**Kick-off memo: small inspection ROV**

Dive contractors, dam operators and fish farms want to look at walls, intakes and nets without sending a diver. We will build them a small, tethered, battery-powered underwater inspection vehicle, 50 a year.

What it has to do:

- Work down to 100 m, in fresh water and in the sea.
- Go nose first through a 600 mm round manhole, travel in a box 650 x 450 x 350 mm inside, and weigh no more than 20 kg ready to dive.
- Run for three hours of slow inspection with its lamps on. Nominal supply is 14.8 V, to suit the chargers that customers own.
- Run mostly ahead, along walls and pipes, but also sidestep and turn on the spot. It must hold against 0.8 m/s from ahead with 10 m of tether across the flow.
- Look at least 40° up and down, with 2,500 lm or more.
- Carry a tool that weighs 1 kg in water. The tool's foot has four M3 holes, 76 mm across and 50 mm along.
- Float up by itself without power, with or without the tool, in fresh water too.
- Use our stock tether: 8 mm, two signal pairs, M12 panel socket, and a pull grip that hooks into an M8 eye. Crews will haul the vehicle out by it, so allow three times its weight.
- Survive a head-on knock of 10 g.
- Let one person change the battery on the quay without tools and without exposing electronics.
- Lose all power, without help from software, when the pilot hits stop or the tether parts.

Making cost should stay near €5,000 each, with at most €15,000 of tooling in all.

We have turning, milling, routing, sheet metal, welding and several kinds of 3D printing. Suppliers cover castings, mouldings, extrusions, forming, rubber, gears, springs, finishing and circuit boards.

The designer's answer:

**What the water and the crew do to it**

At 100 m the sea presses with 1025 × 9.81 × 100 = 1.0 MPa. The box allows a frontal area of 0.45 × 0.35 = 0.16 m². With a drag coefficient of 1.2, 0.8 m/s costs about 63 N on the vehicle, and 10 m of 8 mm tether adds 31 N. I therefore need 94 N ahead, with a good margin, since propellers lose thrust in moving water.

Hauling out at three times an expected weight of 167 N, with sea ballast, is 500 N. A 10 g knock on a battery assembly of about 3 kg is 300 N.

**Two dry tubes in an open frame**

One large housing would be simplest to seal, but every battery change would open it beside the electronics. I use two aluminium tubes. The electronics tube is 120 mm across and lies high. The battery tube is 85 mm across, lies low and comes out whole, still sealed. Weight below and foam above make the vehicle right itself.

Apart from the lamps, everything else floods. The side plates, deck and bottom plates are 12 mm HDPE. Aluminium plates 4 mm thick would weigh 6.8 kg/m² in water and need more foam, while the HDPE floats. It is also cheap to rout and needs no finish. HDPE holds a thread poorly, so the M5 frame screws run into square nuts in blind pockets.

**Six thrusters, four of them at 30°**

Three thrusters could drive ahead, turn and climb, but not sidestep. Four level ones at the corners do all the level motions, and two upright ones lift. I expect about 50 N forward and 40 N in reverse from each, to be tested. Ahead, the stern pair runs forward and the bow pair in reverse: (2 × 50 + 2 × 40) × cos 30° = 156 N. At 45° that falls to 127 N. Sideways thrust would rise from 90 to 127 N, but this vehicle mostly runs ahead, so 30° wins.

The upright pair sits on one line at mid-length, so pitch is not driven. Two more thrusters would fix that, at the cost of money, current and room.

**A motor that is allowed to get wet**

A sealed motor needs a rotating seal or a magnetic coupling that holds 1.0 MPa. I flood a bought outrunner core instead, with its winding in epoxy, and let water cool it. At 0.35 N m the 27 x 16 mm stator works at 0.35 / (2π × 0.0135² × 0.016) = 19 kPa of shear, which is modest. The propeller is driven directly, on a 4 mm stainless shaft in two plastic bushes.

The air gap is only 0.5 mm. Printed nylon should not set it, so a turned aluminium tube carries the stator outside and the bushes inside.

At 3,800 rpm each shaft takes 139 W. Four of them at 70% motor efficiency draw about 54 A. All six at their 25 A peak would ask for 150 A from a 90 A pack, so the autopilot scales the throttles to keep the sum under 75 A.

**Keeping 1.0 MPa out**

A long tube 120 mm across with a 4.5 mm wall buckles at 2 × 69,000 / 0.89 × (4.5 / 120)³ = 8 MPa. Depth is not what sets the wall: the ends also need room for seats and grooves. The ends push on over two radial O-rings and are locked by nylon cords.

The dome has to be clear and even. Blown acrylic thins at the crown, so I turn it from cast rod with a 4 mm wall: 1.0 × 50² / (50² - 46²) = 6.5 MPa. It would buckle at an outside pressure of about 0.3 × 1.2 × 3,000 × (4 / 48)² = 7.5 MPa. All outside cables enter through the flat rear cap, and none crosses the camera's view.

**Getting the battery out with gloves on**

A runner on each side of the battery tube slides in a grooved rail. Screwed clamps would need a tool. Two spring catches drop as the battery goes home, and lifting their tabs frees it toward the bow. In a knock the runner presses the catch's toe against a bridge left in the rail, so that the rail takes the load and the thin leaf is spared most of it. A keyed wet-mate plug with a locking sleeve makes the connection.

The rails also carry the tool: four M3 threads, 76 x 50 mm apart. Six stainless ballast bars come off when it is fitted.

**What fifty a year can pay for**

Ducts are needed 300 times a year, all alike, so they earn an injection mould in polycarbonate. The nozzle is hollow to keep its walls near 2.6 mm, has 1° of draft in the throat, and needs one slide for the mounting pad. Propellers come in two hands, 150 of each. Two more moulds would strain the tooling limit, so they are sintered in PA12, as are the stator bases and nose cones.

The cover is vacuum-formed ASA from one tool. Its lamp notches would lock it on that tool, so they are routed out and lined with cemented walls. Tubes, caps and flanges are turned, and brackets are laser-cut and bent.

**Wires, heat and the stop loop**

The pack gives 14.8 V × 18 Ah = 266 Wh. Six bought speed controllers lie in an aluminium heat sink screwed to the rear flange, which the water cools. Their motor terminals face the rear cap. The compass sits at the bow end of the tray, away from the drive currents.

One tether pair carries data. The other is the holding loop of a solid-state main switch, fed with 12 V from the pilot's end through the stop button. A pressed button therefore cuts everything, and a parted tether should too. The switch's isolated input draws about 10 mA, so even 100 ohms of tether would cost only 1 V. A small servo tilts the camera. Even 50 g at the ball's 31 mm radius needs only 0.015 N m of its rated 0.06.

**Building it, and opening it again**

Thrusters and lamps are built first, with penetrators potted on their cables. The frame goes together, then the thrusters and lamps. The cables enter the rear cap, which is bolted to the deck by its bracket with heat sink, tray and camera attached. The tube then slides on from the bow. For service the cover, straps, block screws and rear cord come off and the tube slides away. Cables and electronics stay where they are.

**Check against the brief**

- *Manhole and box:* met. It measures 575 x 406 x 307 mm over screw heads and tether eye, against 650 x 450 x 350, and 509 mm across the diagonal, against 600.
- *Mass, 20 kg:* met by estimate. The nominal figure is 14.5 kg; with cables I expect nearer 16.5 kg. To be weighed.
- *100 m:* tubes and dome have margin by the sums above. The 10 mm rear cap sees 1.24 × 1.0 × (47 / 10)² = 27 MPa, and even tripled at its ports that is well under the 276 MPa of 6061-T6. In the sea, stainless parts eat aluminium where its anodising wears: an anode must be added. The whole vehicle is to be pressure-tested.
- *Current:* 156 N standing against 94 N needed; to be tested.
- *Three hours at 14.8 V:* 266 / 3 = 89 W. Lamps and electronics take about 44 W, which leaves 45 W for thrust. That suits slow work only; to be tested.
- *Tilt and light:* tilt is met, ±45° against 40°. The LEDs give 3,000 lm against 2,500, but window, bezel and heat take a share. What leaves the lamps is to be measured; under 2,500 lm they need stronger LEDs. In air the lamps dim themselves.
- *Sidestep and turn:* met by the layout.
- *Tool:* its four holes are met by the rails; carrying 1 kg depends on the spare lift below.
- *Floating up:* to be tested, with the tool and without it. With 64 mm of foam on the cover's side walls I would expect about 0.3 kg of spare lift in fresh water, but next to none with the tool on and ballast off, as the bars weigh only 0.7 kg in water: 0.3 + 0.7 - 1.0 = 0. These four slabs are therefore 83 mm thick. That is another 0.4 litres, which at 0.8 kg of lift a litre adds 0.3 kg, so I estimate 0.6 + 0.7 - 1.0 = 0.3 kg with the tool. Without it, the upright pair has about 0.6 kg to hold down, which takes a little running time. The sea lifts the vehicle's 17 litres by another 0.4 kg, so there one more bar goes into each of the four ballast slots. This is the thinnest margin here, and each vehicle needs trimming in a tank. With the tool on in fresh water, no ballast is left to take off, so a shortfall means more foam.
- *Hauling out:* each wing of the tether bracket's foot twists under 500 × 18.5 / 2 = 4,625 N mm, or 64 MPa of shear, against about 118 MPa at yield in 316. The whole path is to be pull-tested.
- *10 g knock:* to be tested on the catches. Dome and lamps lie under 2 mm behind the side plates' noses; how far 16.5 × 98 = 1,620 N bends these has to be worked out, and the noses stiffened if they give too much.
- *Battery change and tether fittings:* met by the layout.
- *Stop:* met by the layout for the pilot's button. The cut ends of a parted tether still conduct a little in salt water, and may even touch, which could keep a loop closed that the main switch feeds itself. Fed from the pilot's end, a parted tether leaves no current to hold the switch on. That case is to be tested on a cut tether.
- *Cost:* not costed, so €5,000 each and €15,000 of tooling stay open until parts and tools are priced. Routed HDPE, the single cover tool, bought motor cores, plain bushes and sintered propellers serve it.

One more weakness is unsolved. Self-righting gives about 5 N m at most, so full thrust acting 32 mm off the centre of mass already uses it up. Hard acceleration will pitch the vehicle. Before release I must work out the real offset from weighed parts, and shift the thrusters or cap their thrust to suit.

design.py (build123d, millimetres) builds the pieces and their assembly, and ends with product, the parts list, where each made piece names the folder of its shop programs. Its other words: bodies: what moves as one, the first standing still; joins: how the copies of a body hold; joints: a tree, each at 0 in the pose drawn; cables: drawn only; order: each copy with the way it comes from, and how far; show: about six seconds of the product at work; yearly: how many are made in a year; spec: the ratings, loads, sizes and flows of such a product; drives: what moves each axis; tools: tool points with their payload; balances: it walks, flies, swims or balances. Part 1 of 4:

FILE: design.py
"""Small inspection ROV: routed HDPE frame, formed cover, two pressure tubes, six flooded thrusters, tilting camera, two lamps."""

import functools
import math

from build123d import *


# x runs across the vehicle, y from bow (minus) to stern, z up from the feet.

# Frame
WIDTH = 400
PLATE = 12
INNER_X = WIDTH / 2 - PLATE
EDGE_R = 2
DECK_Z = 174  # middle of the deck
DECK_TOP, DECK_UNDER = DECK_Z + PLATE / 2, DECK_Z - PLATE / 2
FLOOR_Z = 21  # middle of the bottom plates
FLOOR_TOP, FLOOR_UNDER = FLOOR_Z + PLATE / 2, FLOOR_Z - PLATE / 2
DECK_SCREWS_Y = (64, 153, 242)
FLOOR_SCREWS_Y = (176, 240)
CLEAR = {2: 2.4, 2.5: 2.9, 3: 3.4, 4: 4.5, 5: 5.5, 8: 9, 10: 10.2, 16: 16.5}  # clearance holes
PITCH = {2: 0.4, 2.5: 0.45, 3: 0.5, 4: 0.7, 5: 0.8, 8: 1.25, 10: 1.5, 16: 2}
EDGE_HOLE_DEPTH = 22
FRAME_NUT, NUT_SLOT = (10, 4), (14, 3.9)  # a square nut M5 is pressed on edge into each slot
NUT_DEPTH = (PLATE + FRAME_NUT[0]) / 2  # on the floor of its slot the nut is in line with its screw
NUT_WEB = 9  # from the edge of a plate to its nut slots

# Side plate: corners as (y, z, radius)
SIDE_OUTLINE = [(-250, 0, 6), (-168, 0, 6), (-160, 17, 8), (160, 17, 8), (168, 0, 6), (250, 0, 6), (289, 163, 70), (252, 288, 18), (125, 307, 200), (-267, 307, 18), (-289, 163, 70)]
SIDE_WINDOW = [(-178, 53, 12), (178, 53, 12), (203, 164, 12), (-203, 164, 12)]
END_WINDOW = ((246, 146), (221, 48), 39)  # centres of its ends, width
HAND_SLOT = (146, 38, 264)  # length, width, height
BOW_EYE = [(-216, 295, 6.5), (-257, 295, 9), (-260, 269, 6.5), (-245, 269, 6.5), (-244, 281, 3.5), (-216, 281, 6.5)]
STERN_EYE = [(211, 282, 6.5), (210, 268, 6.5), (235, 264, 3.5), (238, 252, 6.5), (254, 252, 6.5), (246, 277, 9)]

# Deck panel: one quarter, corners as (x, y, radius)
DECK_INNER_X = 64
WELL_X = 138  # axis of a vertical thruster
DECK_WELL_R = 53
DECK_START_Y = 26
HORN_Y = 286
LAMP_NOTCH_X = 144
DECK_OUTLINE = [(DECK_INNER_X, DECK_START_Y, 5), (INNER_X, DECK_START_Y, 0), (INNER_X, 266, 0), (LAMP_NOTCH_X + 1, 266, 5), (LAMP_NOTCH_X - 1, HORN_Y, 4), (72, HORN_Y, 22), (DECK_INNER_X, 222, 40)]
COVER_SCREW = (119, 277)
SADDLE_Y = 60
STRAP_SCREW, SADDLE_SCREW, FOOT_SCREW = (76, SADDLE_Y), (94, SADDLE_Y), (78, 113)  # of a strap, a saddle and the cap bracket
BLOCK_SCREW = (73, 223)
DECK_WINDOW = [(95, 78, 8), (165, 78, 8), (165, 138, 8), (95, 138, 8)]  # floods and drains the cover
TIE_RUN, TIE_SPAN, TIE_HOLE = 45, 9, 4

# Bottom plate: a chevron, the holes of one half as (x, y)
FLOOR_SWEEP = 24
FLOOR_OUTER_Y, FLOOR_INNER_Y, FLOOR_TIP_Y = 183, 84, 257
FLOOR_HOLES, FLOOR_HOLE_D = [(78, 199), (127, 220), (162, 236)], 5
BALLAST_SLOT = ((62, 160), 100, 8, 4.2)  # inner end, length, width and depth of its recess
BALLAST, BALLAST_AHEAD = (20, 70, 12), 20  # a bar, and how far it reaches ahead of its screw; the bars come off for a payload of 1 kg
BALLAST_ALONG, BALLAST_PITCH = 86, 21

# Cover: heights from the deck
COVER_WALL = 2.4
COVER_HALF_W, COVER_H = 181, 124
COVER_SIDE_DRAFT, COVER_END_DRAFT, COVER_WELL_DRAFT, COVER_BAY_DRAFT = 3.5, 10, 3, 1.5
COVER_SLOPE_Y, COVER_SLOPE, COVER_SLOPE_R = 150, 9, 150
COVER_TOP_R, COVER_CORNER_R, COVER_HORN_R = 10, 12, 22
WELL_R = 64
BAY_BACK_Y, BAY_ARCS = 200, [(85, 39), (38, 44)]  # recess for the dome: its back, then radius and degrees of each arc
ARCH_R, ARCH_Z = 69, 7.5
LAMP_NOTCH_Z, LAMP_NOTCH_R, LAMP_NOTCH_Y = 59, 18, 212
NOTCH_BACK_Z = 35  # the back of a notch is open below this, for the lamp's cable
VENT_W = 4
VENTS = [(101, 18, 40), (101, 50, 77), (152, 46, 60), (152, 65, 75), (198, 56, 67), (198, 71, 73.5)]  # arcs about a well: radius, from and to degrees
COVER_BLOCK = (30, 15, 16)
FOAM_X, FOAM_Y, FOAM_H, FOAM_R, FOAM_CUT, FOAM_STERN_Y = (87, 163), (147, 247), 50, 10, 26, 156
SPINE_FOAM, SPINE_FOAM_Y = (58, 280, 40), -24  # over the electronics tube
SIDE_FOAM, SIDE_FOAM_Y, SIDE_FOAM_Z = (56, 96, 83), (-116, 111), 58  # on the side walls, 15 mm below the cover's top, so that the vents stay open; thick enough to float a tool of 1 kg

# Thruster: its own z runs with the flow, from the duct's inlet; the pad faces its +x
THRUSTER_EXIT, THRUSTER_ANGLE = (115, 227.5), 30  # centre of a level thruster's outlet, and its angle to the keel
DUCT_L, THROAT_R, PAD_R = 45, 39, 50
DUCT_OUTSIDE = [(47, 0), (49.5, 2.5), (49.2, 17), (47, 20), (46, 43.5)]
DUCT_EXIT_R, DUCT_THROAT_Z, DUCT_DRAFT = 43.5, (13, 31), 1
DUCT_SKIN, DUCT_HOLLOW = 2.6, [(44.7, 15.5), (44.3, 35.5), (42.3, 35.5)]  # the nozzle is hollow and floods
DUCT_RECESS = (48.3, 11, 12)  # in the inlet band behind an arm screw: radius of its floor, start, width
PAD_BOSS_D, PAD_RING = 8.5, (21, 15, 3.5)  # the ring between the bosses: outside, inside, depth
PAD_Z, PAD_PITCH = 27.5, 19  # four M3 holes, 19 apart across the corners
LIFT_PAD_Z = 220
INSERT_L = 5
HUB_R, HUB_BORE_R, NOSE_WALL = 20, 18.2, 3
TAIL = (29, 31, 68)  # the tail cone: its start, its shoulder and its tip
STRUT = (3, 29.5, 42)  # thickness, from and to
NOSE = (-8, -20, -46)  # the nose cone: its seat, its shoulder and its tip
NOSE_CABLE_Z, NOSE_SCREW_R, NOSE_SCREW_SEAT, NOSE_BOSS_D = -12, 15, -20, 5.8
BASE_Z, BASE_WEB = (-8, 5), (-8, -4)
ARM_T, ARM_FOOT, ARM_SCREW_Z = 4.5, (0.1, 9, 2, 13), 7  # the foot: its play in the duct, width, from and to
ARM_OUTLINE = [(HUB_R - 1, BASE_Z[0] + 1), (THROAT_R + 2, ARM_FOOT[2]), (THROAT_R + 2, 11), (34, 10), (HUB_R - 1, BASE_Z[1] - 1)]
STATOR_BORE, STATOR_PLAY = 9.6, 0.04  # the play is for the glue
SPINDLE_D, SPINDLE_SHOULDER, SPINDLE_END = STATOR_BORE - STATOR_PLAY, (12, 1), 20  # the bearing tube: its shoulder stands on z = 0
SPINDLE_SPIGOT_D, SPINDLE_GRIP, SPINDLE_LEAD = 8, 0.06, 0.4  # knurled, and pressed into a reamed hole of the stator base
PHASE_LEADS, PHASE_LEAD_D = [(10, -3.5), (10, 0), (10, 3.5)], 2.2  # 16 AWG
CABLE_CUP, CUP_WALL, CUP_PLAY = (6, 16, 11), 1.5, 0.2  # it holds the splices: inner radius, width, height
SPLICE_WELL_R, JACKET_END_R, POTTING_Z = 17, 11.2, 0.5  # the resin covers the jacket, the splices and the ends of the winding
BUSH, BUSH_GRIP = (4, 5.5, 4, 9.5, 0.75), 0.08  # bore, seat, length, flange, flange thickness; oversize as sold
STATOR_D, STATOR_Z, STATOR_TEETH, WINDING_HEAD = 27, (2, 18), 9, 2  # 19 kPa of shear in the air gap at 0.35 N m
ROTOR_D, ROTOR_BORE, MAGNET_T, MAGNETS, ROTOR_Z = 35, 32, 2, 12, (1.5, 24)
ROTOR_BASE_Z, ROTOR_SCREW_R, ROTOR_VENT_D = (20.75, 26), 10, 4
SHAFT_D, SHAFT_PLAY, SHAFT_PRESS, END_PLAY = 4, 0.08, 0.02, 0.25
COLLAR_D, COLLAR_L = 10, 5
CLIP, CLIP_GROOVE_W, SHAFT_TIP, CLIP_ROOM_D = (3.2, 7, 0.6), 0.65, 2, 8  # DIN 6799: groove, outside, thickness; it takes the thrust astern
PROP_D, PROP_HUB_Z, BLADES, BLADE_T = 76, (5.8, 28), 3, 1.8
BLADE_Z, BLADE_PITCH = 19, 68  # about 50 N for 0.35 N m at 3,800 rpm
BLADE_SECTIONS = [(19, 38), (25, 37), (31, 34), (35, 28), (39, 17)]  # radius, half the angle that the blade covers

# Electronics tube: 4-inch class, for 100 m of water, with its axis along y
TUBE_Z, TUBE_FRONT_Y = 194.5, -222
TUBE_D, TUBE_BORE, TUBE_L = 120, 112, 300  # the bore is that of the seats in its ends
TUBE_WALL, SEAT_BEYOND = 4.5, 1  # of both tubes, as drawn; how far a seat runs past its spigot
SPIGOT_PLAY, LEAD_IN = 0.15, 1.5
RELIEF, SEAT_LEAD = 1, 20  # a mouth is this much wider on each side than its seat, so that the O-rings pass holes and slots untouched; degrees of the cone between them
MOUTH_L, BAND_SHORT = 6.5, 0.5  # the wide mouth; the band on a spigot that fills it ends a little short
SINK_HOLE, BLOCK_HOLE, SHOE_HOLE = (7, 8), (9, 10.5), (5.8, 6.8)  # blind tapped holes: thread and drill depth
FLANGE_D, FLANGE_T, FLANGE_SPIGOT = 124, 8, 22
FLANGE_BORE, FLANGE_LIP = 94, (88, 10)  # the face carries the dome's whole foot; the lip takes the heat sink: bore, length
FLANGE_PCD, FLANGE_SCREWS = 117, 8
TUBE_RING, TUBE_RING_AT, TUBE_RING_W = (107, 3), (12, 17.5), 4  # O-ring, places from the tube's end, groove width
FACE_RING, FACE_GROOVE = (102, 2), (2.8, 1.5)  # O-ring; groove width and depth
CORD_D, CORD_AT, CORD_GROOVE, CORD_SLOT_W = 2, 4, 2.2, 2.5  # the locking cord goes in along a tangent, through a slot
DOWEL, DOWEL_R, DOWEL_ANGLE, DOWEL_NOTCH = (3, 10), 58.6, 67.5, (3.1, 3.5)  # it clocks a flange in a notch of the tube: width, depth
DOME_R, DOME_WALL, DOME_RISE, DOME_FLANGE_D, DOME_ROOT_R = 50, 4, 6, 111, 1  # its tip lies behind the noses of the side plates
DOME_FLANGE_T = 2.8  # the ring clamps it
DOME_RING_T, DOME_RING_BORE, RING_NOTCH = 6, 103, (2.5, 1.5)  # a notch drains each screw hole: width, depth
EAR_SCREW, EAR_R = (64, 8.5), 3
BLOCK_L, BLOCK_X, BLOCK_H = 14, 80, 26.5
CAP_T, CAP_PILOT = 8, 2
CAP_ARCH, CAP_WING, CAP_BRACKET_T = (53, 64), (90, 8, 4), 3  # the cap bracket: radii of its arch; reach, height above the tube's axis and corner of a wing
CAP_FOOT_L, CAP_FOOT_SLOT = 30, 7.5  # the slots let the tube's length stray
PORT_SEAT, PORT_RING = (13.8, 1.2), (10, 1.5)  # counterbore for the O-ring of an M10 penetrator
OUTER_PORT_R, INNER_PORT_R = 37, 15.5
PENETRATOR = (16, 12, 18)  # across flats, head and shank length
SADDLE_OUTLINE = [(102, 0, 0), (102, -12, 2), (67, -12, 3.5), (67, -44, 4)]  # from the deck's underside
SADDLE_CLIPS_X, SADDLE_CLIP_Z, SADDLE_CLIP = (45, 56), -37, (7, 5.5)  # the bow and lift cables snap into open notches: bore, throat
STRAP_T, STRAP_W, STRAP_BEND_R, STRAP_X = 1.5, 20, 2, 84
LINER_T, LINER_SQUEEZE, LINER_ANGLE = 3, 0.6, 170
TETHER_BRACKET = (166, 35, 33, 3)  # width, foot, height, thickness
TETHER_LEG_W, TETHER_SOCKET_X, TETHER_HOLE_DROP, TETHER_SOCKET_M, TETHER_EYE_M = 76, 23, 20, 12, 8
TETHER_SLOT_W = 7  # lets the socket's cable into its hole

# Tray and camera: heights from the tube's axis
TRAY_W, TRAY_T, TRAY_Y = 92, 3, (-195, 27)
BULKHEAD_D, BULKHEAD_T = 110, 4
LEDGE = (40, 12, 12, 10)  # place, width, length, height
SPACER_L = 6
AUTOPILOT_Y, COMPUTER_Y, MODEM_Y, POWER_Y, ESC_Y = -150, -56, -162, -86, 9  # the compass is at the bow end, away from the drive currents
COMPUTER, COMPUTER_HOLES, COMPUTER_HOLE_SHIFT = (56, 85), (49, 58), -10
COMPUTER_REACH, HEADER = 43.5, (24.5, -10, 5, 48, 8.5)  # to the face of its sockets; its pin header: place and size
USB_AT, USB_NOSE, USB_GRIP = (19, 12), (12, 4.5, 9), (16, 8, 32)  # USB-A, across and above the board
LAN_AT, LAN_NOSE, LAN_GRIP = (-18, 6), (11.7, 8, 12), (13, 10, 24)  # RJ45
MODEM, MODEM_HOLES = (46, 64), (39, 50)
POWER_BOARD, POWER_HOLES, POWER_HOLE_SHIFT, PCB_T = (80, 84), (71, 54), -10, 1.6
ESC_PLUG, ESC_PLUGS = (8.2, 15.6, 23.7), {"lift": (10, 14), "bow": (20, 33), "stern": (27, 14)}  # Amass XT60, upright and mated; places on one half of the power board
LUG, LUGS_X, LUG_Y = (10, 20, 12), (-8, 8), 34
LUG_PINS, LUG_HOLE, ESC_PINS = (4.43, 1.85), 4.3, (7.2, 4.5)  # pitch and hole, as Wurth 74650094 and as XT60
SMALL_PLUG, RIBBON_PLUG, RIBBON_AT = (10, 10, 5), (11, 10, 5), (-29, -16)  # JST PH or EH, and GH, mated
SMALL_PLUGS = {"lamp 1": (-34, 0), "lamp -1": (34, 0), "computer": (34, -16), "modem": (-8, -34), "leak": (-22, -36), "servo": (22, -21)}  # on the power board; those of the lamps open over its edges
AUTOPILOT, AUTOPILOT_SOCKETS, AUTOPILOT_PAD_T = (50, 81, 15), (22, 14), 3
ESC, ESC_PLAY, ESC_BOARD_Z = (17, 32, 7), 0.4, 2  # a speed controller lies flat; its board runs on aft, and carries the motor's terminal
ESC_TERMINAL, TERMINAL_AT, TERMINAL_PITCH = (15.5, 11, 17), 25, 5.08  # three poles, 32 A; from the controller's middle
TERMINAL_ENTRY, TERMINAL_SCREW = (3.2, 5, 7), (3.8, 2)  # diameter, height above the board and depth of an entry; the well of a screw
ESC_PITCH, LOWER_ESC_X = ESC[0] + ESC_PLAY, 21  # four lie side by side under the tray, two under the main switch
GAP_PAD_T, GAP_PAD_SQUEEZE = 1.5, 0.3  # tray and main switch press each controller onto a soft pad
SINK, SINK_R, SINK_SCREW_X, SINK_SCREW_PITCH = (83, 36, 20), 2.5, 38, 24  # the body of the heat sink
SINK_ARM_X, SINK_EAR, SINK_EAR_SCREW_X = (2 * ESC_PITCH, 38), (50.5, 6), 47  # inner face of an arm at its root and its end; reach and thickness of its ear
SWITCH, SWITCH_BASE = (64, 36, 16), (83, 3)  # the main switch, and its base plate
SWITCH_POLES, SWITCH_SCREW_WELL = (12, 24), (7, 2)  # its four screw terminals: pitch across and along
TRAY_SLOTS, TRAY_SLOT = [(-37, -140), (37, -140)], (16, 10)
GROMMET_AT, GROMMET_HOLE, GROMMET = (18, -16), 10, (7, 13, 1.2)  # one a side, for the throttle leads and their plugs: bore, diameter and thickness of a lip
TILT_Y, BALL_R, BALL_WALL, BALL_BACK, CHEEK_X, CHEEK_FACE_X = -233, 31, 2, 6, 24, 28
LENS_D, LENS_DISH_D, LENS_HOLDER = 12, 19, (15, 8)
CAMERA, CAMERA_HOLES, CAMERA_AT = 30, 24, 14.5  # board, hole pitch, its back ahead of the tilt axis
SERVO_CASE, SERVO_EARS, SERVO_HOLES = (22.8, 12.2, 6.8, 15.9), (32.3, 2.5), (-19.2, 8.6)  # length, width, above and below the ears
SERVO_AXIS, SERVO_BOSS, SERVO_SPLINE, SERVO_X = 6.1, (11.6, 4), (4.8, 3, 21), 11.7
SERVO_ARM, PIVOT_ARM, PIVOT_ARM_X, PIVOT_D = (7, 18, 12), (6, 14), -20, 4  # thickness, height, radius of the end
HORN, HORN_HUB_D, HORN_WEB, HORN_PLAY = (18, 4, 1.5), 7, 1, 0.4  # the servo's own horn lies in a pocket of the cradle
PILOT = {2.2: 1.7, 2.5: 2, 2.9: 2.3}  # holes for thread-forming screws

# Battery tube: 3-inch class
BATTERY_Z, BATTERY_FRONT_Y = 75.5, -170
BATTERY_D, BATTERY_BORE, BATTERY_L = 85, 77, 300
BATTERY_FLANGE_T, BATTERY_FLANGE_BORE, BATTERY_SPIGOT = 6, 60, 36
BATTERY_PCD, BATTERY_SCREWS, BATTERY_CAP_T, BATTERY_CAP_PILOT = 80, 6, 5, 5
BATTERY_RING, BATTERY_RING_AT, BATTERY_RING_W, BATTERY_FACE_RING = (74, 2), (27.5, 32), 2.8, (66, 2)
BATTERY_MOUTH_L, BATTERY_UNDERCUT = 22, 2.5  # the wide mouth reaches past the shoes' screws; the undercut clears the tap for the cap's screws
BATTERY_SEAM = (32, 0.6, 0.3)  # a line round the tube: from its end, width, depth
SOCKET_PORT_Z, RELIEF_PORT_Z = -13, 19
SOCKET_SHANK, SOCKET_HEAD, SOCKET_NOSE = (16, 20), (27, 6), (24, 2, 12)  # keyed two-pole wet-mate pair: thread and length; across flats and height; thread, pitch, length
SOCKET_POLES, SOCKET_PIN_L = {"plus": (-4.5, 6), "minus": (4.5, 5)}, 10  # height from the axis and diameter: the unlike pins go in one way only
BATTERY_PLUG, PLUG_SLEEVE = (18, 20, 8), (30, 3)  # body: diameter, length, depth of its cables; sleeve: diameter, thickness of its lip and of the collar under it
KNOB_D, KNOB_T, KNOB_NOTCH_D, KNOB_DISH, KNOB_THREAD = 36, 6, 5, (20, 1), (16, 1.5, 10)
KNOB_RING, KNOB_SEAT, KNOB_RELIEF = (16, 2), (21.2, 1.6), (16.5, 4)
PACK_D, PACK_L, CELL_D = 74.2, 146, 18.4
PAD_T, PAD_BORE, PAD_SQUEEZE, PAD_GRIP = 10, 40, 2.5, 0.6
FUSE, FUSE_Y = (22, 44, 14), -27
SHOE_T, SHOE_ANGLE, SHOE_BEND_R, SHOE_LIP, SHOE_SCREWS_AT = 2, 45, 2, 5, (7, 19)
SHOE_L, SHOE_ROOT_R = (42, 26), 2  # the leg at the bow is the longer, for it takes the bump
RUNNER_Y, RUNNER_W, RUNNER_PLAY, RUNNER_POINT = (-170, 142), 7.6, 0.4, (4, 11)  # one runner a side, pointed at the stern
RUNNER_LUG = (2, 14)  # at the bow end: it stops the battery at home, and keeps it out if it is turned round
RAIL_X, RAIL_W, RAIL_H, RAIL_Y, RAIL_GROOVE = 32, 12, 10, (-197, 157), (2.5, 3.5)
GROOVE_END_R, RAIL_FLARE = 1, (2.5, 10)  # the mouth of the groove widens up and down
RAIL_SCREW_X, RAIL_SCREWS_Y, CATCH_Y = RAIL_X + RAIL_W / 2, (110, 150), -118
PAYLOAD_Y, PAYLOAD_PITCH = -40, 50  # four M3 under the rails, near the centre of the ballast that it replaces
CATCH_T, CATCH_W, CATCH_R, CATCH_TAIL, CATCH_PLAY = 0.6, 11, 2.5, 6, 0.3
CATCH_ARCH, CATCH_PRELOAD = (4, 16), 10  # the leaf is arched (degrees, length of a flank), and bent so many degrees further: 5 N on the rail
HOOK_IN, HOOK_RELIEF = 1.5, 1  # the hook hangs in a notch of the rail, so far behind its inner face; the room at each end of it
TOE_L, TOE_BELOW, TOE_LEAN = 3.5, 2.25, 10  # the hook's toe stands between the runner's end and the bridge, and leans as it swings
BRIDGE_L, BRIDGE_PLAY, BRIDGE_ROOM = 3, 0.25, 0.6  # what is left of the groove's floor between toe and fin: its play to the toe, and the room above and ahead of it
FIN_BELOW, FIN_HEEL, FIN_LAND, FIN_RAMP = 3.25, 1.5, 0.5, 35  # the hook's fin lifts the toe over the runner; degrees of its ramp
NOTCH_DEPTHS, NOTCH_LEAD = (4.5, 2.5), 0.7  # in the upper and the lower lip of the rail; the chamfer that the runner's point meets
TAB_W, TAB_RISE, TAB_L, LIP_W, FORK_SLIT = 4.5, 6.5, 7, 4, 1
CATCH_NOSE, CATCH_EAR = (40, 1), (-162, 8, 1)  # tab and lip end turned down: degrees, length; an ear folded down outside the rail: place, width, length

# Lamp: its own z points ahead, from the front of the bezel
LAMP_X, LAMP_Z, LAMP_D, LAMP_L = 167, 208, 38, 55
BEZEL_L, BEZEL_LIP, BEZEL_BORE, BEZEL_RIM, BEZEL_NOTCH = 16, 3.5, 28, (33, 1.5), 8
BEZEL_NOTCHES = (15, 75, 135)  # each runs right across
LAMP_THREAD, WINDOW = (35, 1), (33.5, 4)
LAMP_RING, LAMP_GROOVE = (26, 1.5), (2.1, 1.1)
LAMP_HEAD_L, LAMP_NECK_D, LED_DISC_D, LED_DISC_T, DRIVER_ROOM = 25, 26, 23, 4, (20, 43)
LED_SEAT_Z, LED_STAR, LED_SCREW_R, LED_LEAD, LED_PAD = -18.5, (18, 1.6), 8.2, (8, 120), (2.1, 5.4)  # the star across its flats; radius and angle of a lead; where it is soldered
LED_CHIP, LED_DOME = (7, 1.2), (6.2, 4)  # base: side, thickness; lens: diameter, overall height
RETAINER, RETAINER_THREAD, RETAINER_NOTCH = (20.4, 3.5), (24, 0.75), (2, 1)  # it screws the LED disc down on its seat: bore, length
LAMP_PLUG = (3.7, 6, 7)  # Pico-SPOX, mated; its loose half passes the core of the M10 port
LED_LEAD_HOLE, LEAD_BUSH = 3, (1.4, 3.1)
LAMP_CLAMP_Y, LAMP_CLAMP_L, LAMP_SCREW_PITCH, LAMP_CLAMP_D = -248, 14, 14.5, 38
LAMP_FOOT_H, LAMP_LUG, LAMP_SLIT, LAMP_PINCH_Y = 32, (27, 22), 3, 23  # the lug, underneath: reach, width

CABLE_D, POTTED = 6.3, 14.5  # the outside cables, and how far into a penetrator their jacket is potted

def sin(degrees):
    return math.sin(math.radians(degrees))


def cos(degrees):
    return math.cos(math.radians(degrees))


def tan(degrees):
    return math.tan(math.radians(degrees))


def polar(radius, degrees):
    return (radius * cos(degrees), radius * sin(degrees))


def rounded(corners, plane=Plane.XY):
    """A sketch through corners (u, v) or (u, v, radius)."""
    with BuildSketch(plane) as outline:
        with BuildLine():
            Polyline([c[:2] for c in corners], close=True)
        make_face()
        for corner in corners:
            if corner[2:] and corner[2]:
                fillet(outline.vertices().sort_by_distance(corner[:2])[0], corner[2])
    return outline.sketch


def half_section(points):
    """A sketch through (radius, z), to revolve about Z."""
    return rounded(points, Plane.XZ)


def slot(start, end, width):
    """A sketch of a slot between the centres of its ends."""
    with BuildSketch() as outline:
        SlotCenterPoint(((start[0] + end[0]) / 2, (start[1] + end[1]) / 2), end, width)
    return outline.sketch


def facing(at, z, x=None):
    """The place of a piece whose own Z points along z."""
    return Plane(origin=at, z_dir=z, x_dir=x).location


def drilled(d, depth):
    """A blind hole down from z = 0 that ends in a 118 degree point; depth is that of the full diameter."""
    with BuildPart() as hole:
        revolve(half_section([(0, 0), (d / 2, 0), (d / 2, -depth), (0, -depth - d / 2 / tan(59))]), Axis.Z)
    return hole.part


def tapped(m, thread, depth):
    """A blind tapped hole down from z = 0, with its core hole."""
    core = (m - PITCH[m]) / 2
    with BuildPart() as hole:
        revolve(half_section([(0, 0), (m / 2, 0), (m / 2, -thread), (core, -thread), (core, -depth), (0, -depth - core / tan(59))]), Axis.Z)
    return hole.part


UP = (Align.CENTER, Align.CENTER, Align.MIN)
DOWN = (Align.CENTER, Align.CENTER, Align.MAX)
SIDES = (-1, 1)  # left and right as seen from the bow, or bow and stern


# ---- Frame ----

def side_plate_outline():
    top, foot, width = END_WINDOW
    with BuildSketch() as outline:
        add(rounded(SIDE_OUTLINE))
        for window in (SIDE_WINDOW, BOW_EYE, STERN_EYE):
            add(rounded(window), mode=Mode.SUBTRACT)
        for end in SIDES:
            add(slot((end * top[0], top[1]), (end * foot[0], foot[1]), width), mode=Mode.SUBTRACT)
        with Locations((0, HAND_SLOT[2])):
            SlotOverall(*HAND_SLOT[:2], mode=Mode.SUBTRACT)
    return outline.sketch


FRAME_SCREWS = [(end * y, z) for ys, z in ((DECK_SCREWS_Y, DECK_Z), (FLOOR_SCREWS_Y, FLOOR_Z)) for y in ys for end in SIDES]
LAMP_SCREWS = [(LAMP_CLAMP_Y, LAMP_Z + s * LAMP_SCREW_PITCH / 2) for s in SIDES]
LIFT_SCREWS = [(s * PAD_PITCH / 2, LIFT_PAD_Z) for s in SIDES]


def make_side_plate():
    with BuildPart() as plate:
        extrude(side_plate_outline(), amount=PLATE, dir=(0, 0, 1))
        fillet(plate.edges().group_by(Axis.Z)[0] + plate.edges().group_by(Axis.Z)[-1], EDGE_R)
        for m, places in ((5, FRAME_SCREWS), (4, LAMP_SCREWS), (3, LIFT_SCREWS)):
            with Locations(*places):
                Hole(CLEAR[m] / 2)
    return plate.part


NUT_SLOT_X = INNER_X - NUT_WEB - FRAME_NUT[1] / 2
DECK_NUTS = [(NUT_SLOT_X, y) for y in DECK_SCREWS_Y]
FLOOR_NUTS = [(side * NUT_SLOT_X, y) for y in FLOOR_SCREWS_Y for side in SIDES]
PAD_AT = (THRUSTER_EXIT[0] + (DUCT_L - PAD_Z) * sin(THRUSTER_ANGLE), THRUSTER_EXIT[1] - (DUCT_L - PAD_Z) * cos(THRUSTER_ANGLE))
PAD_HOLES = [(PAD_AT[0] + u, PAD_AT[1] + v) for u, v in (polar(PAD_PITCH / 2, THRUSTER_ANGLE + 90 * k) for k in range(4))]
CABLE_RISE_AT = (THRUSTER_EXIT[0] + (DUCT_L - NOSE_CABLE_Z) * sin(THRUSTER_ANGLE), THRUSTER_EXIT[1] - (DUCT_L - NOSE_CABLE_Z) * cos(THRUSTER_ANGLE))
TIE_AT = (CABLE_RISE_AT[0] - TIE_RUN * cos(THRUSTER_ANGLE), CABLE_RISE_AT[1] - TIE_RUN * sin(THRUSTER_ANGLE))
TIE_HOLES = [(TIE_AT[0] + u, TIE_AT[1] + v) for u, v in (polar(TIE_SPAN / 2, THRUSTER_ANGLE + s * 90) for s in SIDES)]
DECK_HOLES = {CLEAR[3]: [*PAD_HOLES, COVER_SCREW], CLEAR[4]: [STRAP_SCREW, SADDLE_SCREW, FOOT_SCREW, BLOCK_SCREW], TIE_HOLE: TIE_HOLES}


def nut_slots(places):
    with BuildSketch(Plane.XY.offset(PLATE / 2)) as slots:
        with Locations(*places):
            SlotOverall(*NUT_SLOT, rotation=90)
    return slots.sketch


def deck_panel_outline():
    with BuildSketch() as outline:
        add(rounded(DECK_OUTLINE))
        add(slot((WELL_X, 0), (2 * INNER_X, 0), 2 * DECK_WELL_R), mode=Mode.SUBTRACT)
        fillet(outline.vertices().sort_by_distance((WELL_X - DECK_WELL_R, DECK_START_Y))[0], 5)
        add(rounded(DECK_WINDOW), mode=Mode.SUBTRACT)
    return outline.sketch


def make_deck_panel():
    with BuildPart() as panel:
        extrude(deck_panel_outline(), amount=PLATE / 2, both=True)
        extrude(nut_slots(DECK_NUTS), amount=NUT_DEPTH, dir=(0, 0, -1), mode=Mode.SUBTRACT)
        for d, places in DECK_HOLES.items():
            with Locations(*places):
                Hole(d / 2)
        with Locations(*[facing((INNER_X, y, 0), (1, 0, 0)) for y in DECK_SCREWS_Y]):
            add(drilled(CLEAR[5], EDGE_HOLE_DEPTH), mode=Mode.SUBTRACT)
    return panel.part


def along_slot(distance, side):
    """A place on the ballast slot of one arm of a bottom plate."""
    (x, y), step = BALLAST_SLOT[0], polar(distance, FLOOR_SWEEP)
    return (side * (x + step[0]), y + step[1])


def ballast_slots(width):
    with BuildSketch() as slots:
        for side in SIDES:
            add(slot(along_slot(0, side), along_slot(BALLAST_SLOT[1], side), width))
    return slots.sketch


def bottom_plate_outline():
    tip_x = (FLOOR_TIP_Y - FLOOR_OUTER_Y) / tan(FLOOR_SWEEP)
    arm = [(INNER_X, FLOOR_INNER_Y + INNER_X * tan(FLOOR_SWEEP), 0), (INNER_X, FLOOR_TIP_Y, 0), (tip_x, FLOOR_TIP_Y, 40)]
    with BuildSketch() as outline:
        add(rounded([(0, FLOOR_INNER_Y, 45), *arm, (0, FLOOR_OUTER_Y, 45), *[(-x, y, r) for x, y, r in reversed(arm)]]))
        add(ballast_slots(CLEAR[4]), mode=Mode.SUBTRACT)
    return outline.sketch


BOTTOM_HOLES = {FLOOR_HOLE_D: [(side * x, y) for x, y in FLOOR_HOLES for side in SIDES], CLEAR[3]: [(side * RAIL_SCREW_X, y) for y in RAIL_SCREWS_Y for side in SIDES]}


def make_bottom_plate():
    with BuildPart() as plate:
        extrude(bottom_plate_outline(), amount=PLATE / 2, both=True)
        rim = plate.faces().sort_by(Axis.Z)[-1].outer_wire().edges()
        fillet([edge for edge in rim if abs(edge.center().X) < INNER_X - 1], EDGE_R)
        extrude(Plane.XY.offset(PLATE / 2) * ballast_slots(BALLAST_SLOT[2]), amount=BALLAST_SLOT[3], dir=(0, 0, -1), mode=Mode.SUBTRACT)
        extrude(nut_slots(FLOOR_NUTS), amount=NUT_DEPTH, dir=(0, 0, -1), mode=Mode.SUBTRACT)
        for d, places in BOTTOM_HOLES.items():
            with Locations(*places):
                Hole(d / 2)
        with Locations(*[facing((side * INNER_X, y, 0), (side, 0, 0)) for y in FLOOR_SCREWS_Y for side in SIDES]):
            add(drilled(CLEAR[5], EDGE_HOLE_DEPTH), mode=Mode.SUBTRACT)
    return plate.part


def make_ballast():
    with BuildPart() as weight:
        with Locations((0, -BALLAST_AHEAD)):
            Box(*BALLAST, align=(Align.CENTER, Align.MIN, Align.MAX))
        Hole(4 / 2)
    return weight.part


# ---- Cover ----

def bay_outline(grown):
    """The recess in an end of the cover, at the deck."""
    with BuildSketch() as bay:
        with BuildLine() as half:
            at, way = Vector(0, BAY_BACK_Y - grown), Vector(1, 0)
            for radius, angle in BAY_ARCS:
                arc = JernArc(at, way, radius + grown, angle)
                at, way = arc @ 1, arc % 1
            flank = Line(at, at + way * 80)
            Line(flank @ 1, (0, (flank @ 1).Y))
            mirror(half.line, Plane.YZ)
        make_face()
    return bay.sketch


@functools.cache
def cover_body(inset, below=0):
    """The cover as a solid: its outside, or with an inset the tool that it is formed over."""
    half_w = lambda z: COVER_HALF_W - inset / cos(COVER_SIDE_DRAFT) - z * tan(COVER_SIDE_DRAFT)
    half_l = lambda z: HORN_Y - inset / cos(COVER_END_DRAFT) - z * tan(COVER_END_DRAFT)
    top, knee = COVER_H - inset, COVER_SLOPE_Y - inset * tan(COVER_SLOPE / 2)
    stern_z = (top - (half_l(0) - knee) * tan(COVER_SLOPE)) / (1 - tan(COVER_END_DRAFT) * tan(COVER_SLOPE))
    profile = [(-half_l(-below), -below), (half_l(-below), -below), (half_l(stern_z), stern_z), (knee, top, COVER_SLOPE_R - inset), (-half_l(top), top)]
    front = [(s * half_w(z), z) for s, z in ((-1, -below), (1, -below), (1, top + 1), (-1, top + 1))]
    start = -below - 1
    grown = lambda angle: inset / cos(angle) + start * tan(angle)
    well = slot((WELL_X, 0), (WIDTH, 0), 2 * (WELL_R + grown(COVER_WELL_DRAFT)))
    with BuildPart() as body:
        extrude(rounded(profile, Plane.YZ), amount=WIDTH, both=True)
        extrude(rounded(front, Plane.XZ), amount=WIDTH, both=True, mode=Mode.INTERSECT)
        for outline, angle in ((well, COVER_WELL_DRAFT), (bay_outline(grown(COVER_BAY_DRAFT)), COVER_BAY_DRAFT)):
            hollow = draft_up(outline, start, COVER_H + 2 * below + 4, angle)
            add([hollow, hollow.rotate(Axis.Z, 180)], mode=Mode.SUBTRACT)
        upright = lambda: [edge for edge in body.edges() if edge.bounding_box().size.Z > COVER_H / 2]
        fillet([edge for edge in upright() if abs(edge.center().X) > WELL_X + 20], COVER_CORNER_R - inset)
        fillet([edge for edge in upright() if abs(edge.center().X) < WELL_X and abs(edge.center().Y) > HORN_Y - 20], COVER_HORN_R - inset)
        crown = [face for face in body.faces() if face.normal_at().Z > 0.9]
        fillet([edge for face in crown for edge in face.edges() if sum(edge in other.edges() for other in crown) == 1], COVER_TOP_R - inset)
    return body.part


def draft_up(outline, z, height, angle):
    """An outline drawn up from z, wider at the top."""
    with BuildPart() as prism:
        extrude(Plane.XY.offset(z) * outline, amount=height, dir=(0, 0, 1))
        draft(prism.faces().filter_by(lambda face: abs(face.normal_at().Z) < 0.5), Plane.XY.offset(z), -angle)
    return prism.part


VENT_ARCS = [[(side * (WELL_X - radius * cos(a)), end * radius * sin(a)) for a in (first, (first + last) / 2, last)] for side in SIDES for end in SIDES for radius, first, last in VENTS]


def lamp_notch(side, grown=0):
    """The section of the notch for a lamp, at its stern end."""
    x, z = side * (LAMP_NOTCH_X - grown), LAMP_NOTCH_Z + grown
    return rounded([(x, -1), (side * WIDTH, -1), (side * WIDTH, z), (x, z, LAMP_NOTCH_R + grown)], Plane.XZ.offset(LAMP_NOTCH_Y))


def make_cover():
    with BuildPart() as cover:
        add(cover_body(0))
        add(cover_body(COVER_WALL, 2), mode=Mode.SUBTRACT)
        for end in SIDES:
            with BuildSketch(Plane.XZ.offset(end * (BAY_BACK_Y - 20))):
                with Locations((0, ARCH_Z - ARCH_R)):
                    SlotCenterToCenter(2 * ARCH_R, 2 * ARCH_R, rotation=90)
            extrude(amount=end * COVER_H, mode=Mode.SUBTRACT)
        for side in SIDES:
            extrude(lamp_notch(side), amount=COVER_H, dir=(0, -1, 0), mode=Mode.SUBTRACT)
        with BuildSketch(Plane.XY.offset(COVER_H)):
            for points in VENT_ARCS:
                SlotArc(Edge.make_three_point_arc(*points), VENT_W)
        extrude(amount=-COVER_TOP_R - COVER_WALL, mode=Mode.SUBTRACT)
    return cover.part


@functools.cache
def make_notch_wall_right():
    """Wall, roof and back of a lamp's notch. They would lock the cover on its tool, so they are cemented in"""
    with BuildPart() as wall:
        extrude(lamp_notch(1, COVER_WALL), amount=COVER_H, dir=(0, -1, 0))
        extrude(lamp_notch(1, COVER_WALL), amount=COVER_WALL, dir=(0, 1, 0))
        extrude(lamp_notch(1), amount=COVER_H, dir=(0, -1, 0), mode=Mode.SUBTRACT)
        with Locations((LAMP_NOTCH_X, 0, NOTCH_BACK_Z)):
            Box(WIDTH, 2 * HORN_Y, COVER_H, align=(Align.MIN, Align.CENTER, Align.MAX), mode=Mode.SUBTRACT)
        add(cover_body(COVER_WALL, 2), mode=Mode.INTERSECT)
        split(bisect_by=Plane.XY)
    return wall.part


def make_notch_wall_left():
    with BuildPart() as wall:
        add(make_notch_wall_right())
        mirror(about=Plane.YZ, mode=Mode.REPLACE)
    return wall.part


COVER_BLOCK_Y = HORN_Y - COVER_WALL / cos(COVER_END_DRAFT) - COVER_SCREW[1]  # from its screw to the wall that it is glued on


def make_cover_block():
    width, depth, height = COVER_BLOCK
    with BuildPart() as block:
        extrude(rounded([(COVER_BLOCK_Y - depth, 0), (COVER_BLOCK_Y, 0), (COVER_BLOCK_Y - height * tan(COVER_END_DRAFT), height), (COVER_BLOCK_Y - depth, height)], Plane.YZ), amount=width / 2, both=True)
        Hole(4 / 2)  # for a heat-set insert M3
    return block.part


def foam_outline():
    (x0, x1), (y0, y1) = FOAM_X, FOAM_Y
    return rounded([(x0 + FOAM_CUT, y0, FOAM_R), (x1, y0, FOAM_R), (x1, y1, FOAM_R), (x0, y1, FOAM_R), (x0, y0 + FOAM_CUT, FOAM_R)])


def make_foam_block():
    with BuildPart() as foam:
        extrude(foam_outline(), amount=FOAM_H / 2, both=True)
    return foam.part


def foam_slab(width, length, height):
    with BuildPart() as foam:
        with BuildSketch():
            RectangleRounded(width, length, FOAM_R)
        extrude(amount=-height)
    return foam.part


def make_spine_foam():
    return foam_slab(*SPINE_FOAM)


def make_side_foam():
    return foam_slab(*SIDE_FOAM)


# ---- Thruster ----

ARM_ANGLES = (0, 90, 180, 270)
PAD_INSERTS = [(u, PAD_Z + v) for u, v in (polar(PAD_PITCH / 2, a) for a in ARM_ANGLES)]  # across and along the duct
ARM_SCREW_R = DUCT_OUTSIDE[1][0] - 0.1  # top of the countersunk heads


MOUTH = (THROAT_R + (DUCT_THROAT_Z[1] - DUCT_THROAT_Z[0]) * tan(DUCT_DRAFT), DUCT_THROAT_Z[0])  # where the lip meets the throat
HOLLOW_OUTSIDE = (DUCT_OUTSIDE[1][0] - DUCT_SKIN, DUCT_OUTSIDE[1][1])
HOLLOW_INSIDE = (MOUTH[0] + DUCT_SKIN, MOUTH[1])
HOLLOW = [HOLLOW_INSIDE, *reversed(DUCT_HOLLOW), (HOLLOW_OUTSIDE[0] - 0.25, MOUTH[1]), HOLLOW_OUTSIDE]
FOOT_R = (HOLLOW_OUTSIDE[0] - ARM_FOOT[0], HOLLOW[-2][0] - ARM_FOOT[0])  # the feet follow the draft of the hollow
TAIL_INSIDE = [(0, TAIL[2] - 4), (8, TAIL[2] - 11), (HUB_R - 5.5, STRUT[2] + 4), (HUB_R - 3, TAIL[0])]


@functools.cache
def duct_moulding():
    """The duct as it leaves the mould, which parts at the end of the throat."""
    exit_lip, parting = DUCT_OUTSIDE[-1], DUCT_THROAT_Z[1]
    thick, strut_start, strut_end = STRUT
    with BuildPart() as duct:
        with BuildSketch(Plane.XZ):  # the nozzle
            with BuildLine():
                Polyline((THROAT_R, parting), MOUTH, *HOLLOW, *DUCT_OUTSIDE[1:])
                RadiusArc(exit_lip, (DUCT_EXIT_R, exit_lip[1]), -(exit_lip[0] - DUCT_EXIT_R) / 2 - 0.01)
                TangentArc((THROAT_R, parting), (DUCT_EXIT_R, exit_lip[1]), tangent=(tan(10), 1))
            make_face()
        revolve(axis=Axis.Z)
        floor_r, start, width = DUCT_RECESS
        with BuildPart(mode=Mode.PRIVATE) as recess:
            extrude(half_section([(floor_r, start), (PAD_R, start), (PAD_R, PAD_Z), (floor_r - (PAD_Z - start) * tan(DUCT_DRAFT), PAD_Z)]), amount=width / 2, both=True)
        add([recess.part.rotate(Axis.Z, angle) for angle in ARM_ANGLES[1:]], mode=Mode.SUBTRACT)
        pad_h = PAD_R + 2 - exit_lip[0]
        with Locations(facing((PAD_R, 0, PAD_Z), (1, 0, 0))):  # the mounting pad
            Cone(PAD_RING[0] / 2 + 0.2, PAD_RING[0] / 2, pad_h, align=DOWN)
            Cone(PAD_RING[1] / 2 - 0.2, PAD_RING[1] / 2, PAD_RING[2], align=DOWN, mode=Mode.SUBTRACT)
            with PolarLocations(PAD_PITCH / 2, 4):
                Cone(PAD_BOSS_D / 2 + 0.2, PAD_BOSS_D / 2, pad_h, align=DOWN)
        revolve(half_section(HOLLOW), Axis.Z, mode=Mode.SUBTRACT)
        with BuildSketch(Plane.XZ):  # the tail cone, hollow toward the propeller
            with BuildLine():
                side = Polyline((0, TAIL[2]), *TAIL_INSIDE, (HUB_R - 0.1, TAIL[0]), (HUB_R, TAIL[1]))
                flank = TangentArc(side @ 1, (1, TAIL[2] - 0.4), tangent=(-tan(2), 1))
                TangentArc(side @ 0, flank @ 1, tangent=(1, 0))
            make_face()
        revolve(axis=Axis.Z)
        with BuildPart(mode=Mode.PRIVATE) as strut:
            half = [(thick / 2 - 0.6, strut_start), (thick / 2, parting), (thick / 2 - 0.7, strut_end)]
            extrude(rounded(half + [(-u, z) for u, z in reversed(half)], Plane.YZ.offset(HUB_R - 2.5)), amount=DUCT_EXIT_R + 3 - HUB_R, dir=(1, 0, 0))
            revolve(half_section(HOLLOW), Axis.Z, mode=Mode.SUBTRACT)
        with PolarLocations(0, 4, 45):
            add(strut.part)
        with Locations(*[facing((PAD_R, u, z), (1, 0, 0)) for u, z in PAD_INSERTS]):
            Hole(4 / 2, INSERT_L + 2)  # for heat-set inserts M3
    return duct.part


def make_duct_lip():
    """The bell mouth that closes the hollow nozzle; the stator base's four feet stand in its notches."""
    lip, rim = DUCT_OUTSIDE[:2]
    with BuildPart() as ring:
        with BuildSketch(Plane.XZ):
            with BuildLine():
                TangentArc(MOUTH, lip, tangent=(tan(DUCT_DRAFT), -1))
                TangentArc(rim, lip, tangent=(-tan(3), -1))
                Line(rim, HOLLOW_OUTSIDE)
                TangentArc(HOLLOW_INSIDE, HOLLOW_OUTSIDE, tangent=(tan(DUCT_DRAFT), -1))
                Line(HOLLOW_INSIDE, MOUTH)
            make_face()
        revolve(axis=Axis.Z)
        with PolarLocations(0, 4):
            Box(FOOT_R[0] + 0.2, ARM_FOOT[1] + 0.4, MOUTH[1], align=(Align.MIN, Align.CENTER, Align.MIN), mode=Mode.SUBTRACT)
    return ring.part


def make_duct():
    with BuildPart() as duct:
        add(duct_moulding())
        with Locations(*[facing((*polar(ARM_SCREW_R, a), ARM_SCREW_Z), (*polar(1, a), 0)) for a in ARM_ANGLES]):
            CounterSinkHole(CLEAR[2.5] / 2, 5 / 2, depth=4, counter_sink_angle=90)
    return duct.part


CUP_Z = BASE_Z[0] - CABLE_CUP[2]

def splice_well():
    """The room in the stator base's cup, open toward the winding."""
    start, width, _ = CABLE_CUP
    with BuildPart() as well:
        with Locations((start + CUP_WALL, 0, CUP_Z + CUP_WALL)):
            Box(SPLICE_WELL_R - start - CUP_WALL, width - 2 * CUP_WALL, BASE_WEB[1] + 1 - CUP_Z - CUP_WALL, align=(Align.MIN, Align.CENTER, Align.MIN))
        Cylinder(SPLICE_WELL_R, -2 * CUP_Z, mode=Mode.INTERSECT)
    return well.part


def hub_room(top):
    """Half of the room between hub and spindle, from the web up."""
    inner = SPINDLE_SHOULDER[0] / 2
    return half_section([(inner, top), (inner, BASE_WEB[1], 1), (HUB_BORE_R, BASE_WEB[1], 1), (HUB_BORE_R, top)])


def make_stator_base():
    foot_r, (_, foot_w, foot_from, foot_to) = FOOT_R[0], ARM_FOOT
    boss_r = SPINDLE_SHOULDER[0] / 2
    cup_from, cup_w, cup_h = CABLE_CUP
    with BuildPart() as arm:
        extrude(rounded(ARM_OUTLINE, Plane.XZ), amount=ARM_T / 2, both=True)
        fillet([e for e in arm.edges() if e.length > 12 and abs(e.center().Y) > 1], ARM_T / 2 - 0.5)
        with Locations((foot_r, 0, foot_from)):
            Box(foot_r - THROAT_R - 0.4, foot_w, foot_to - foot_from, align=(Align.MAX, Align.CENTER, Align.MIN))
        revolve(half_section([(0, BASE_Z[0]), (foot_r, BASE_Z[0]), (foot_r, foot_from), (FOOT_R[1], foot_to), (0, foot_to)]), Axis.Z, mode=Mode.INTERSECT)
        with Locations(facing((foot_r, 0, ARM_SCREW_Z), (1, 0, 0))):
            Hole(PILOT[2.5] / 2, 8.5)
    with BuildPart() as base:
        revolve(half_section([(SPINDLE_SPIGOT_D / 2, BASE_Z[0]), (HUB_R, BASE_Z[0]), (HUB_R, BASE_Z[1]), (HUB_BORE_R, BASE_Z[1]), (HUB_BORE_R, BASE_WEB[1], 1), (boss_r, BASE_WEB[1], 1),
                              (boss_r, 0), (SPINDLE_SPIGOT_D / 2 + SPINDLE_LEAD, 0), (SPINDLE_SPIGOT_D / 2, -SPINDLE_LEAD)]), Axis.Z)
        with PolarLocations(0, 4):
            add(arm.part)
        with BuildSketch(Plane.XY.offset(BASE_WEB[1])):  # bosses for the nose cone's screws
            add(nose_bosses())
        extrude(amount=POTTING_Z - BASE_WEB[1])
        with PolarLocations(NOSE_SCREW_R, 2, 90):
            Hole(PILOT[2.9] / 2)
        with BuildSketch(Plane.XY.offset(BASE_Z[0])):  # the cup
            with Locations((cup_from, 0)):
                Rectangle(HUB_R, cup_w, align=(Align.MIN, Align.CENTER))
            Circle(HUB_R, mode=Mode.INTERSECT)
        extrude(amount=-cup_h)
        add(splice_well(), mode=Mode.SUBTRACT)
        with Locations(facing((HUB_R, 0, NOSE_CABLE_Z), (1, 0, 0))):
            Hole(CABLE_D / 2 + 0.1, HUB_R - JACKET_END_R)
    return base.part


SPINDLE_SPIGOT_R = (SPINDLE_SPIGOT_D + SPINDLE_GRIP) / 2
SPINDLE_SEAT = [(SPINDLE_D / 2 - SPINDLE_LEAD, SPINDLE_END), (SPINDLE_D / 2, SPINDLE_END - SPINDLE_LEAD), (SPINDLE_D / 2, SPINDLE_SHOULDER[1]), (SPINDLE_SHOULDER[0] / 2, SPINDLE_SHOULDER[1])]
SPINDLE_SPIGOT = [(SPINDLE_SPIGOT_R - SPINDLE_LEAD, BASE_Z[0]), (SPINDLE_SPIGOT_R, BASE_Z[0] + 2 * SPINDLE_LEAD), (SPINDLE_SPIGOT_R, 0), (SPINDLE_SHOULDER[0] / 2, 0)]


def make_bearing_tube():
    """It carries the stator outside and both bushes inside, true to each other, and so keeps the air gap even."""
    with BuildPart() as tube:
        revolve(half_section([(BUSH[1] / 2, SPINDLE_END), *SPINDLE_SEAT, *reversed(SPINDLE_SPIGOT), (BUSH[1] / 2, BASE_Z[0])]), Axis.Z)
    return tube.part


def nose_bosses():
    """Two bosses that run out into the hub's wall."""
    with BuildSketch() as bosses:
        with PolarLocations(NOSE_SCREW_R + NOSE_BOSS_D / 2, 2, 90):
            SlotCenterToCenter(NOSE_BOSS_D, NOSE_BOSS_D)
        Circle(HUB_R - 1, mode=Mode.INTERSECT)
    return bosses.sketch


def make_motor_potting():
    """Epoxy, poured round the cable's jacket, the three splices and the ends of the winding."""
    with BuildPart() as resin:
        revolve(hub_room(POTTING_Z), Axis.Z)
        extrude(nose_bosses(), amount=-BASE_Z[0], both=True, mode=Mode.SUBTRACT)
        add(splice_well())
        add(make_motor_stator(), mode=Mode.SUBTRACT)
        with Locations(facing((HUB_R, 0, NOSE_CABLE_Z), (1, 0, 0))):
            Hole(CABLE_D / 2 + 0.05, HUB_R - JACKET_END_R)
        with Locations(*[(x, y, NOSE_CABLE_Z) for x, y in PHASE_LEADS]):
            Cylinder(PHASE_LEAD_D / 2 + 0.05, POTTING_Z - NOSE_CABLE_Z, align=UP, mode=Mode.SUBTRACT)
    return resin.part


def make_nose_cone():
    seat, shoulder, tip = NOSE
    with BuildPart() as nose:
        with BuildSketch(Plane.XZ):
            with BuildLine():
                side = Polyline((0, tip), (0, tip + 5), (HUB_R - 8, tip + 15), (HUB_R - NOSE_WALL, shoulder), (HUB_R - NOSE_WALL, seat), (HUB_R, seat), (HUB_R, shoulder))
                flank = TangentArc(side @ 1, (6, tip + 2), tangent=(0, -1))
                TangentArc(side @ 0, flank @ 1, tangent=(1, 0))
            make_face()
        revolve(axis=Axis.Z)
        with Locations((0, 0, seat)):
            with PolarLocations(NOSE_SCREW_R, 2, 90):
                Cylinder(4.5, seat - NOSE_SCREW_SEAT + 4, align=DOWN)
        with Locations(*[facing((0, s * NOSE_SCREW_R, NOSE_SCREW_SEAT - 20), (0, 0, -1)) for s in SIDES]):
            CounterBoreHole(CLEAR[3] / 2, 6.2 / 2, 20, depth=40)
        with Locations((0, 0, seat)):  # notch for the stator base's cup
            Box(HUB_R, CABLE_CUP[1] + 2 * CUP_PLAY, CABLE_CUP[2] + CUP_PLAY, align=(Align.MIN, Align.CENTER, Align.MAX), mode=Mode.SUBTRACT)
    return nose.part


def blade_section(radius, half_angle):
    """A blade where it crosses one radius: a symmetrical lens on a helix of constant pitch."""
    stations = [k / 2 for k in range(-2, 3)]
    thick = BLADE_T * (1.2 - 0.5 * (radius - HUB_R) / (PROP_D / 2 - HUB_R))
    skin = lambda side: [Vector(*polar(radius, t * half_angle), BLADE_Z + BLADE_PITCH * t * half_angle / 360 + side * (0.55 + (thick / 2 - 0.3) * (1 - t * t))) for t in stations]
    face, back = skin(1), skin(-1)
    return Wire([Edge.make_spline(face), Edge.make_line(face[-1], back[-1]), Edge.make_spline(back[::-1]), Edge.make_line(back[0], face[0])])


def blade():
    sections = [blade_section(*section) for section in BLADE_SECTIONS]
    sides = Shell.make_loft(sections)
    return Solid(Shell([*sides.faces(), Face.make_surface(sections[0]), Face.make_surface(sections[-1])])).fix()


@functools.cache
def make_propeller_right():
    low, top = PROP_HUB_Z
    with BuildPart() as propeller:
        with PolarLocations(0, BLADES):
            add(blade())
        with Locations((0, 0, low)):
            Cylinder(PROP_D / 2, top - low, align=UP, mode=Mode.INTERSECT)
        bore = ROTOR_D / 2 + 0.2
        revolve(half_section([(bore + 0.4, low), (HUB_R, low), (HUB_R, top), (CLIP_ROOM_D / 2, top), (CLIP_ROOM_D / 2, ROTOR_BASE_Z[1]), (bore, ROTOR_BASE_Z[1]), (bore, low + 0.4)]), Axis.Z)
        with PolarLocations(ROTOR_SCREW_R, 2):
            Hole(CLEAR[3] / 2)
        with PolarLocations(ROTOR_SCREW_R, 2, 90):  # for the cooling water
            Hole(ROTOR_VENT_D / 2)
    return propeller.part


def make_propeller_left():
    with BuildPart() as propeller:
        add(make_propeller_right())
        mirror(about=Plane.XZ, mode=Mode.REPLACE)
    return propeller.part


ROTOR_HOLE_D = SHAFT_D - SHAFT_PLAY - SHAFT_PRESS
ROTOR_SPIGOT_D = ROTOR_BORE - 0.06  # bonded into the magnet ring
ROTOR_BASE_PROFILE = [(ROTOR_SPIGOT_D / 2 - 0.3, ROTOR_BASE_Z[0]), (ROTOR_SPIGOT_D / 2, ROTOR_BASE_Z[0] + 0.3), (ROTOR_SPIGOT_D / 2, ROTOR_Z[1]), (ROTOR_D / 2, ROTOR_Z[1]), (ROTOR_D / 2, ROTOR_BASE_Z[1])]


def make_rotor_base():
    with BuildPart() as base:
        revolve(half_section([(ROTOR_HOLE_D / 2, ROTOR_BASE_Z[0]), *ROTOR_BASE_PROFILE, (ROTOR_HOLE_D / 2, ROTOR_BASE_Z[1])]), Axis.Z)
        with PolarLocations(ROTOR_SCREW_R, 2):
            Hole(3 / 2)
        with PolarLocations(ROTOR_SCREW_R, 2, 90):
            Hole(ROTOR_VENT_D / 2)
    return base.part


COLLAR_TOP = BASE_Z[0] - BUSH[4] - END_PLAY
SHAFT_Z = (COLLAR_TOP - COLLAR_L - 1, ROTOR_BASE_Z[1] + SHAFT_TIP)
SHAFT_R = SHAFT_D / 2 - SHAFT_PLAY / 2


def make_shaft():
    with BuildPart() as shaft:
        with Locations((0, 0, SHAFT_Z[0])):
            Cylinder(SHAFT_R, SHAFT_Z[1] - SHAFT_Z[0], align=UP)
        chamfer(shaft.edges().filter_by(GeomType.CIRCLE), 0.3)
        with Locations((0, 0, ROTOR_BASE_Z[1])):
            add(sleeve(CLIP[0], SHAFT_D + 1, CLIP_GROOVE_W), mode=Mode.SUBTRACT)
    return shaft.part


def make_shaft_clip():
    groove, outside, t = CLIP
    with BuildPart() as clip:
        Cylinder(outside / 2, t, align=UP)
        Hole(groove / 2)
        Box(outside, 0.9 * groove, t, align=(Align.MIN, Align.CENTER, Align.MIN), mode=Mode.SUBTRACT)
    return clip.part


def make_shaft_collar():
    with BuildPart() as collar:
        Cylinder(COLLAR_D / 2, COLLAR_L, align=DOWN)
        Hole(SHAFT_D / 2)
        with Locations(facing((COLLAR_D / 2, 0, -COLLAR_L / 2), (1, 0, 0))):
            Cylinder(2.5 / 2, COLLAR_D / 2, align=DOWN, mode=Mode.SUBTRACT)
    return collar.part


@functools.cache
def make_motor_stator():
    """Nine wound teeth, dipped in epoxy."""
    low, top = STATOR_Z
    with BuildPart() as stator:
        with BuildSketch(Plane.XY.offset(low)):
            Circle(STATOR_D / 2)
            Circle(STATOR_D / 2 - 1.2, mode=Mode.SUBTRACT)
            with PolarLocations(STATOR_D / 2, STATOR_TEETH, 180 / STATOR_TEETH):
                Rectangle(4, 1.6, mode=Mode.SUBTRACT)
            with PolarLocations(STATOR_D / 4 + 2, STATOR_TEETH):
                Rectangle(STATOR_D / 2 - 5, 2.4)
        extrude(amount=top - low)
        with Locations(*[facing((*polar(SPINDLE_SHOULDER[0] / 2, a), (low + top) / 2), (*polar(1, a), 0), (0, 0, 1)) for a in range(0, 360, 360 // STATOR_TEETH)]):
            with Locations((0, 0, 3.2)):
                Box(top - low + 2 * WINDING_HEAD, 4.2, 5.2)
        with Locations((0, 0, SPINDLE_SHOULDER[1])):
            Cylinder(7, top - SPINDLE_SHOULDER[1], align=UP)
        Hole(STATOR_BORE / 2)
    return stator.part


def make_motor_rotor():
    """Steel ring with twelve coated arc magnets."""
    with BuildPart() as ring:
        with BuildSketch(Plane.XY.offset(ROTOR_Z[0])):
            Circle(ROTOR_BORE / 2)
            Circle(ROTOR_BORE / 2 - MAGNET_T, mode=Mode.SUBTRACT)
            with PolarLocations(ROTOR_BORE / 2, MAGNETS):
                Rectangle(4 * MAGNET_T, 1.2, mode=Mode.SUBTRACT)
        extrude(amount=sum(STATOR_Z) - 2 * ROTOR_Z[0])
        revolve(half_section([(ROTOR_BORE / 2, ROTOR_Z[0]), (ROTOR_D / 2, ROTOR_Z[0]), (ROTOR_D / 2, ROTOR_Z[1]), (ROTOR_BORE / 2, ROTOR_Z[1])]), Axis.Z)
    return ring.part


def make_bush():
    bore, seat, length, flange, t = BUSH
    outside = seat + BUSH_GRIP
    with BuildPart() as bush:
        revolve(half_section([(bore / 2, t - length), (outside / 2 - 0.3, t - length), (outside / 2, t - length + 0.5), (outside / 2, 0), (flange / 2, 0), (flange / 2, t), (bore / 2, t)]), Axis.Z)
    return bush.part


# ---- Pressure tubes: each piece has its z along the tube, pointing out of it ----

def grooves(radius, root, width, places):
    """Corners of O-ring grooves in a spigot that runs down from z = 0."""
    return [corner for at in places for corner in ((radius, -at + width / 2), (root, -at + width / 2), (root, -at - width / 2), (radius, -at - width / 2))]


def face_groove(ring, size, z):
    """The half section of a groove for an O-ring in the face at z."""
    inside, (width, depth) = ring[0] / 2, size
    return half_section([(inside, z), (inside + width, z), (inside + width, z - depth), (inside, z - depth)])
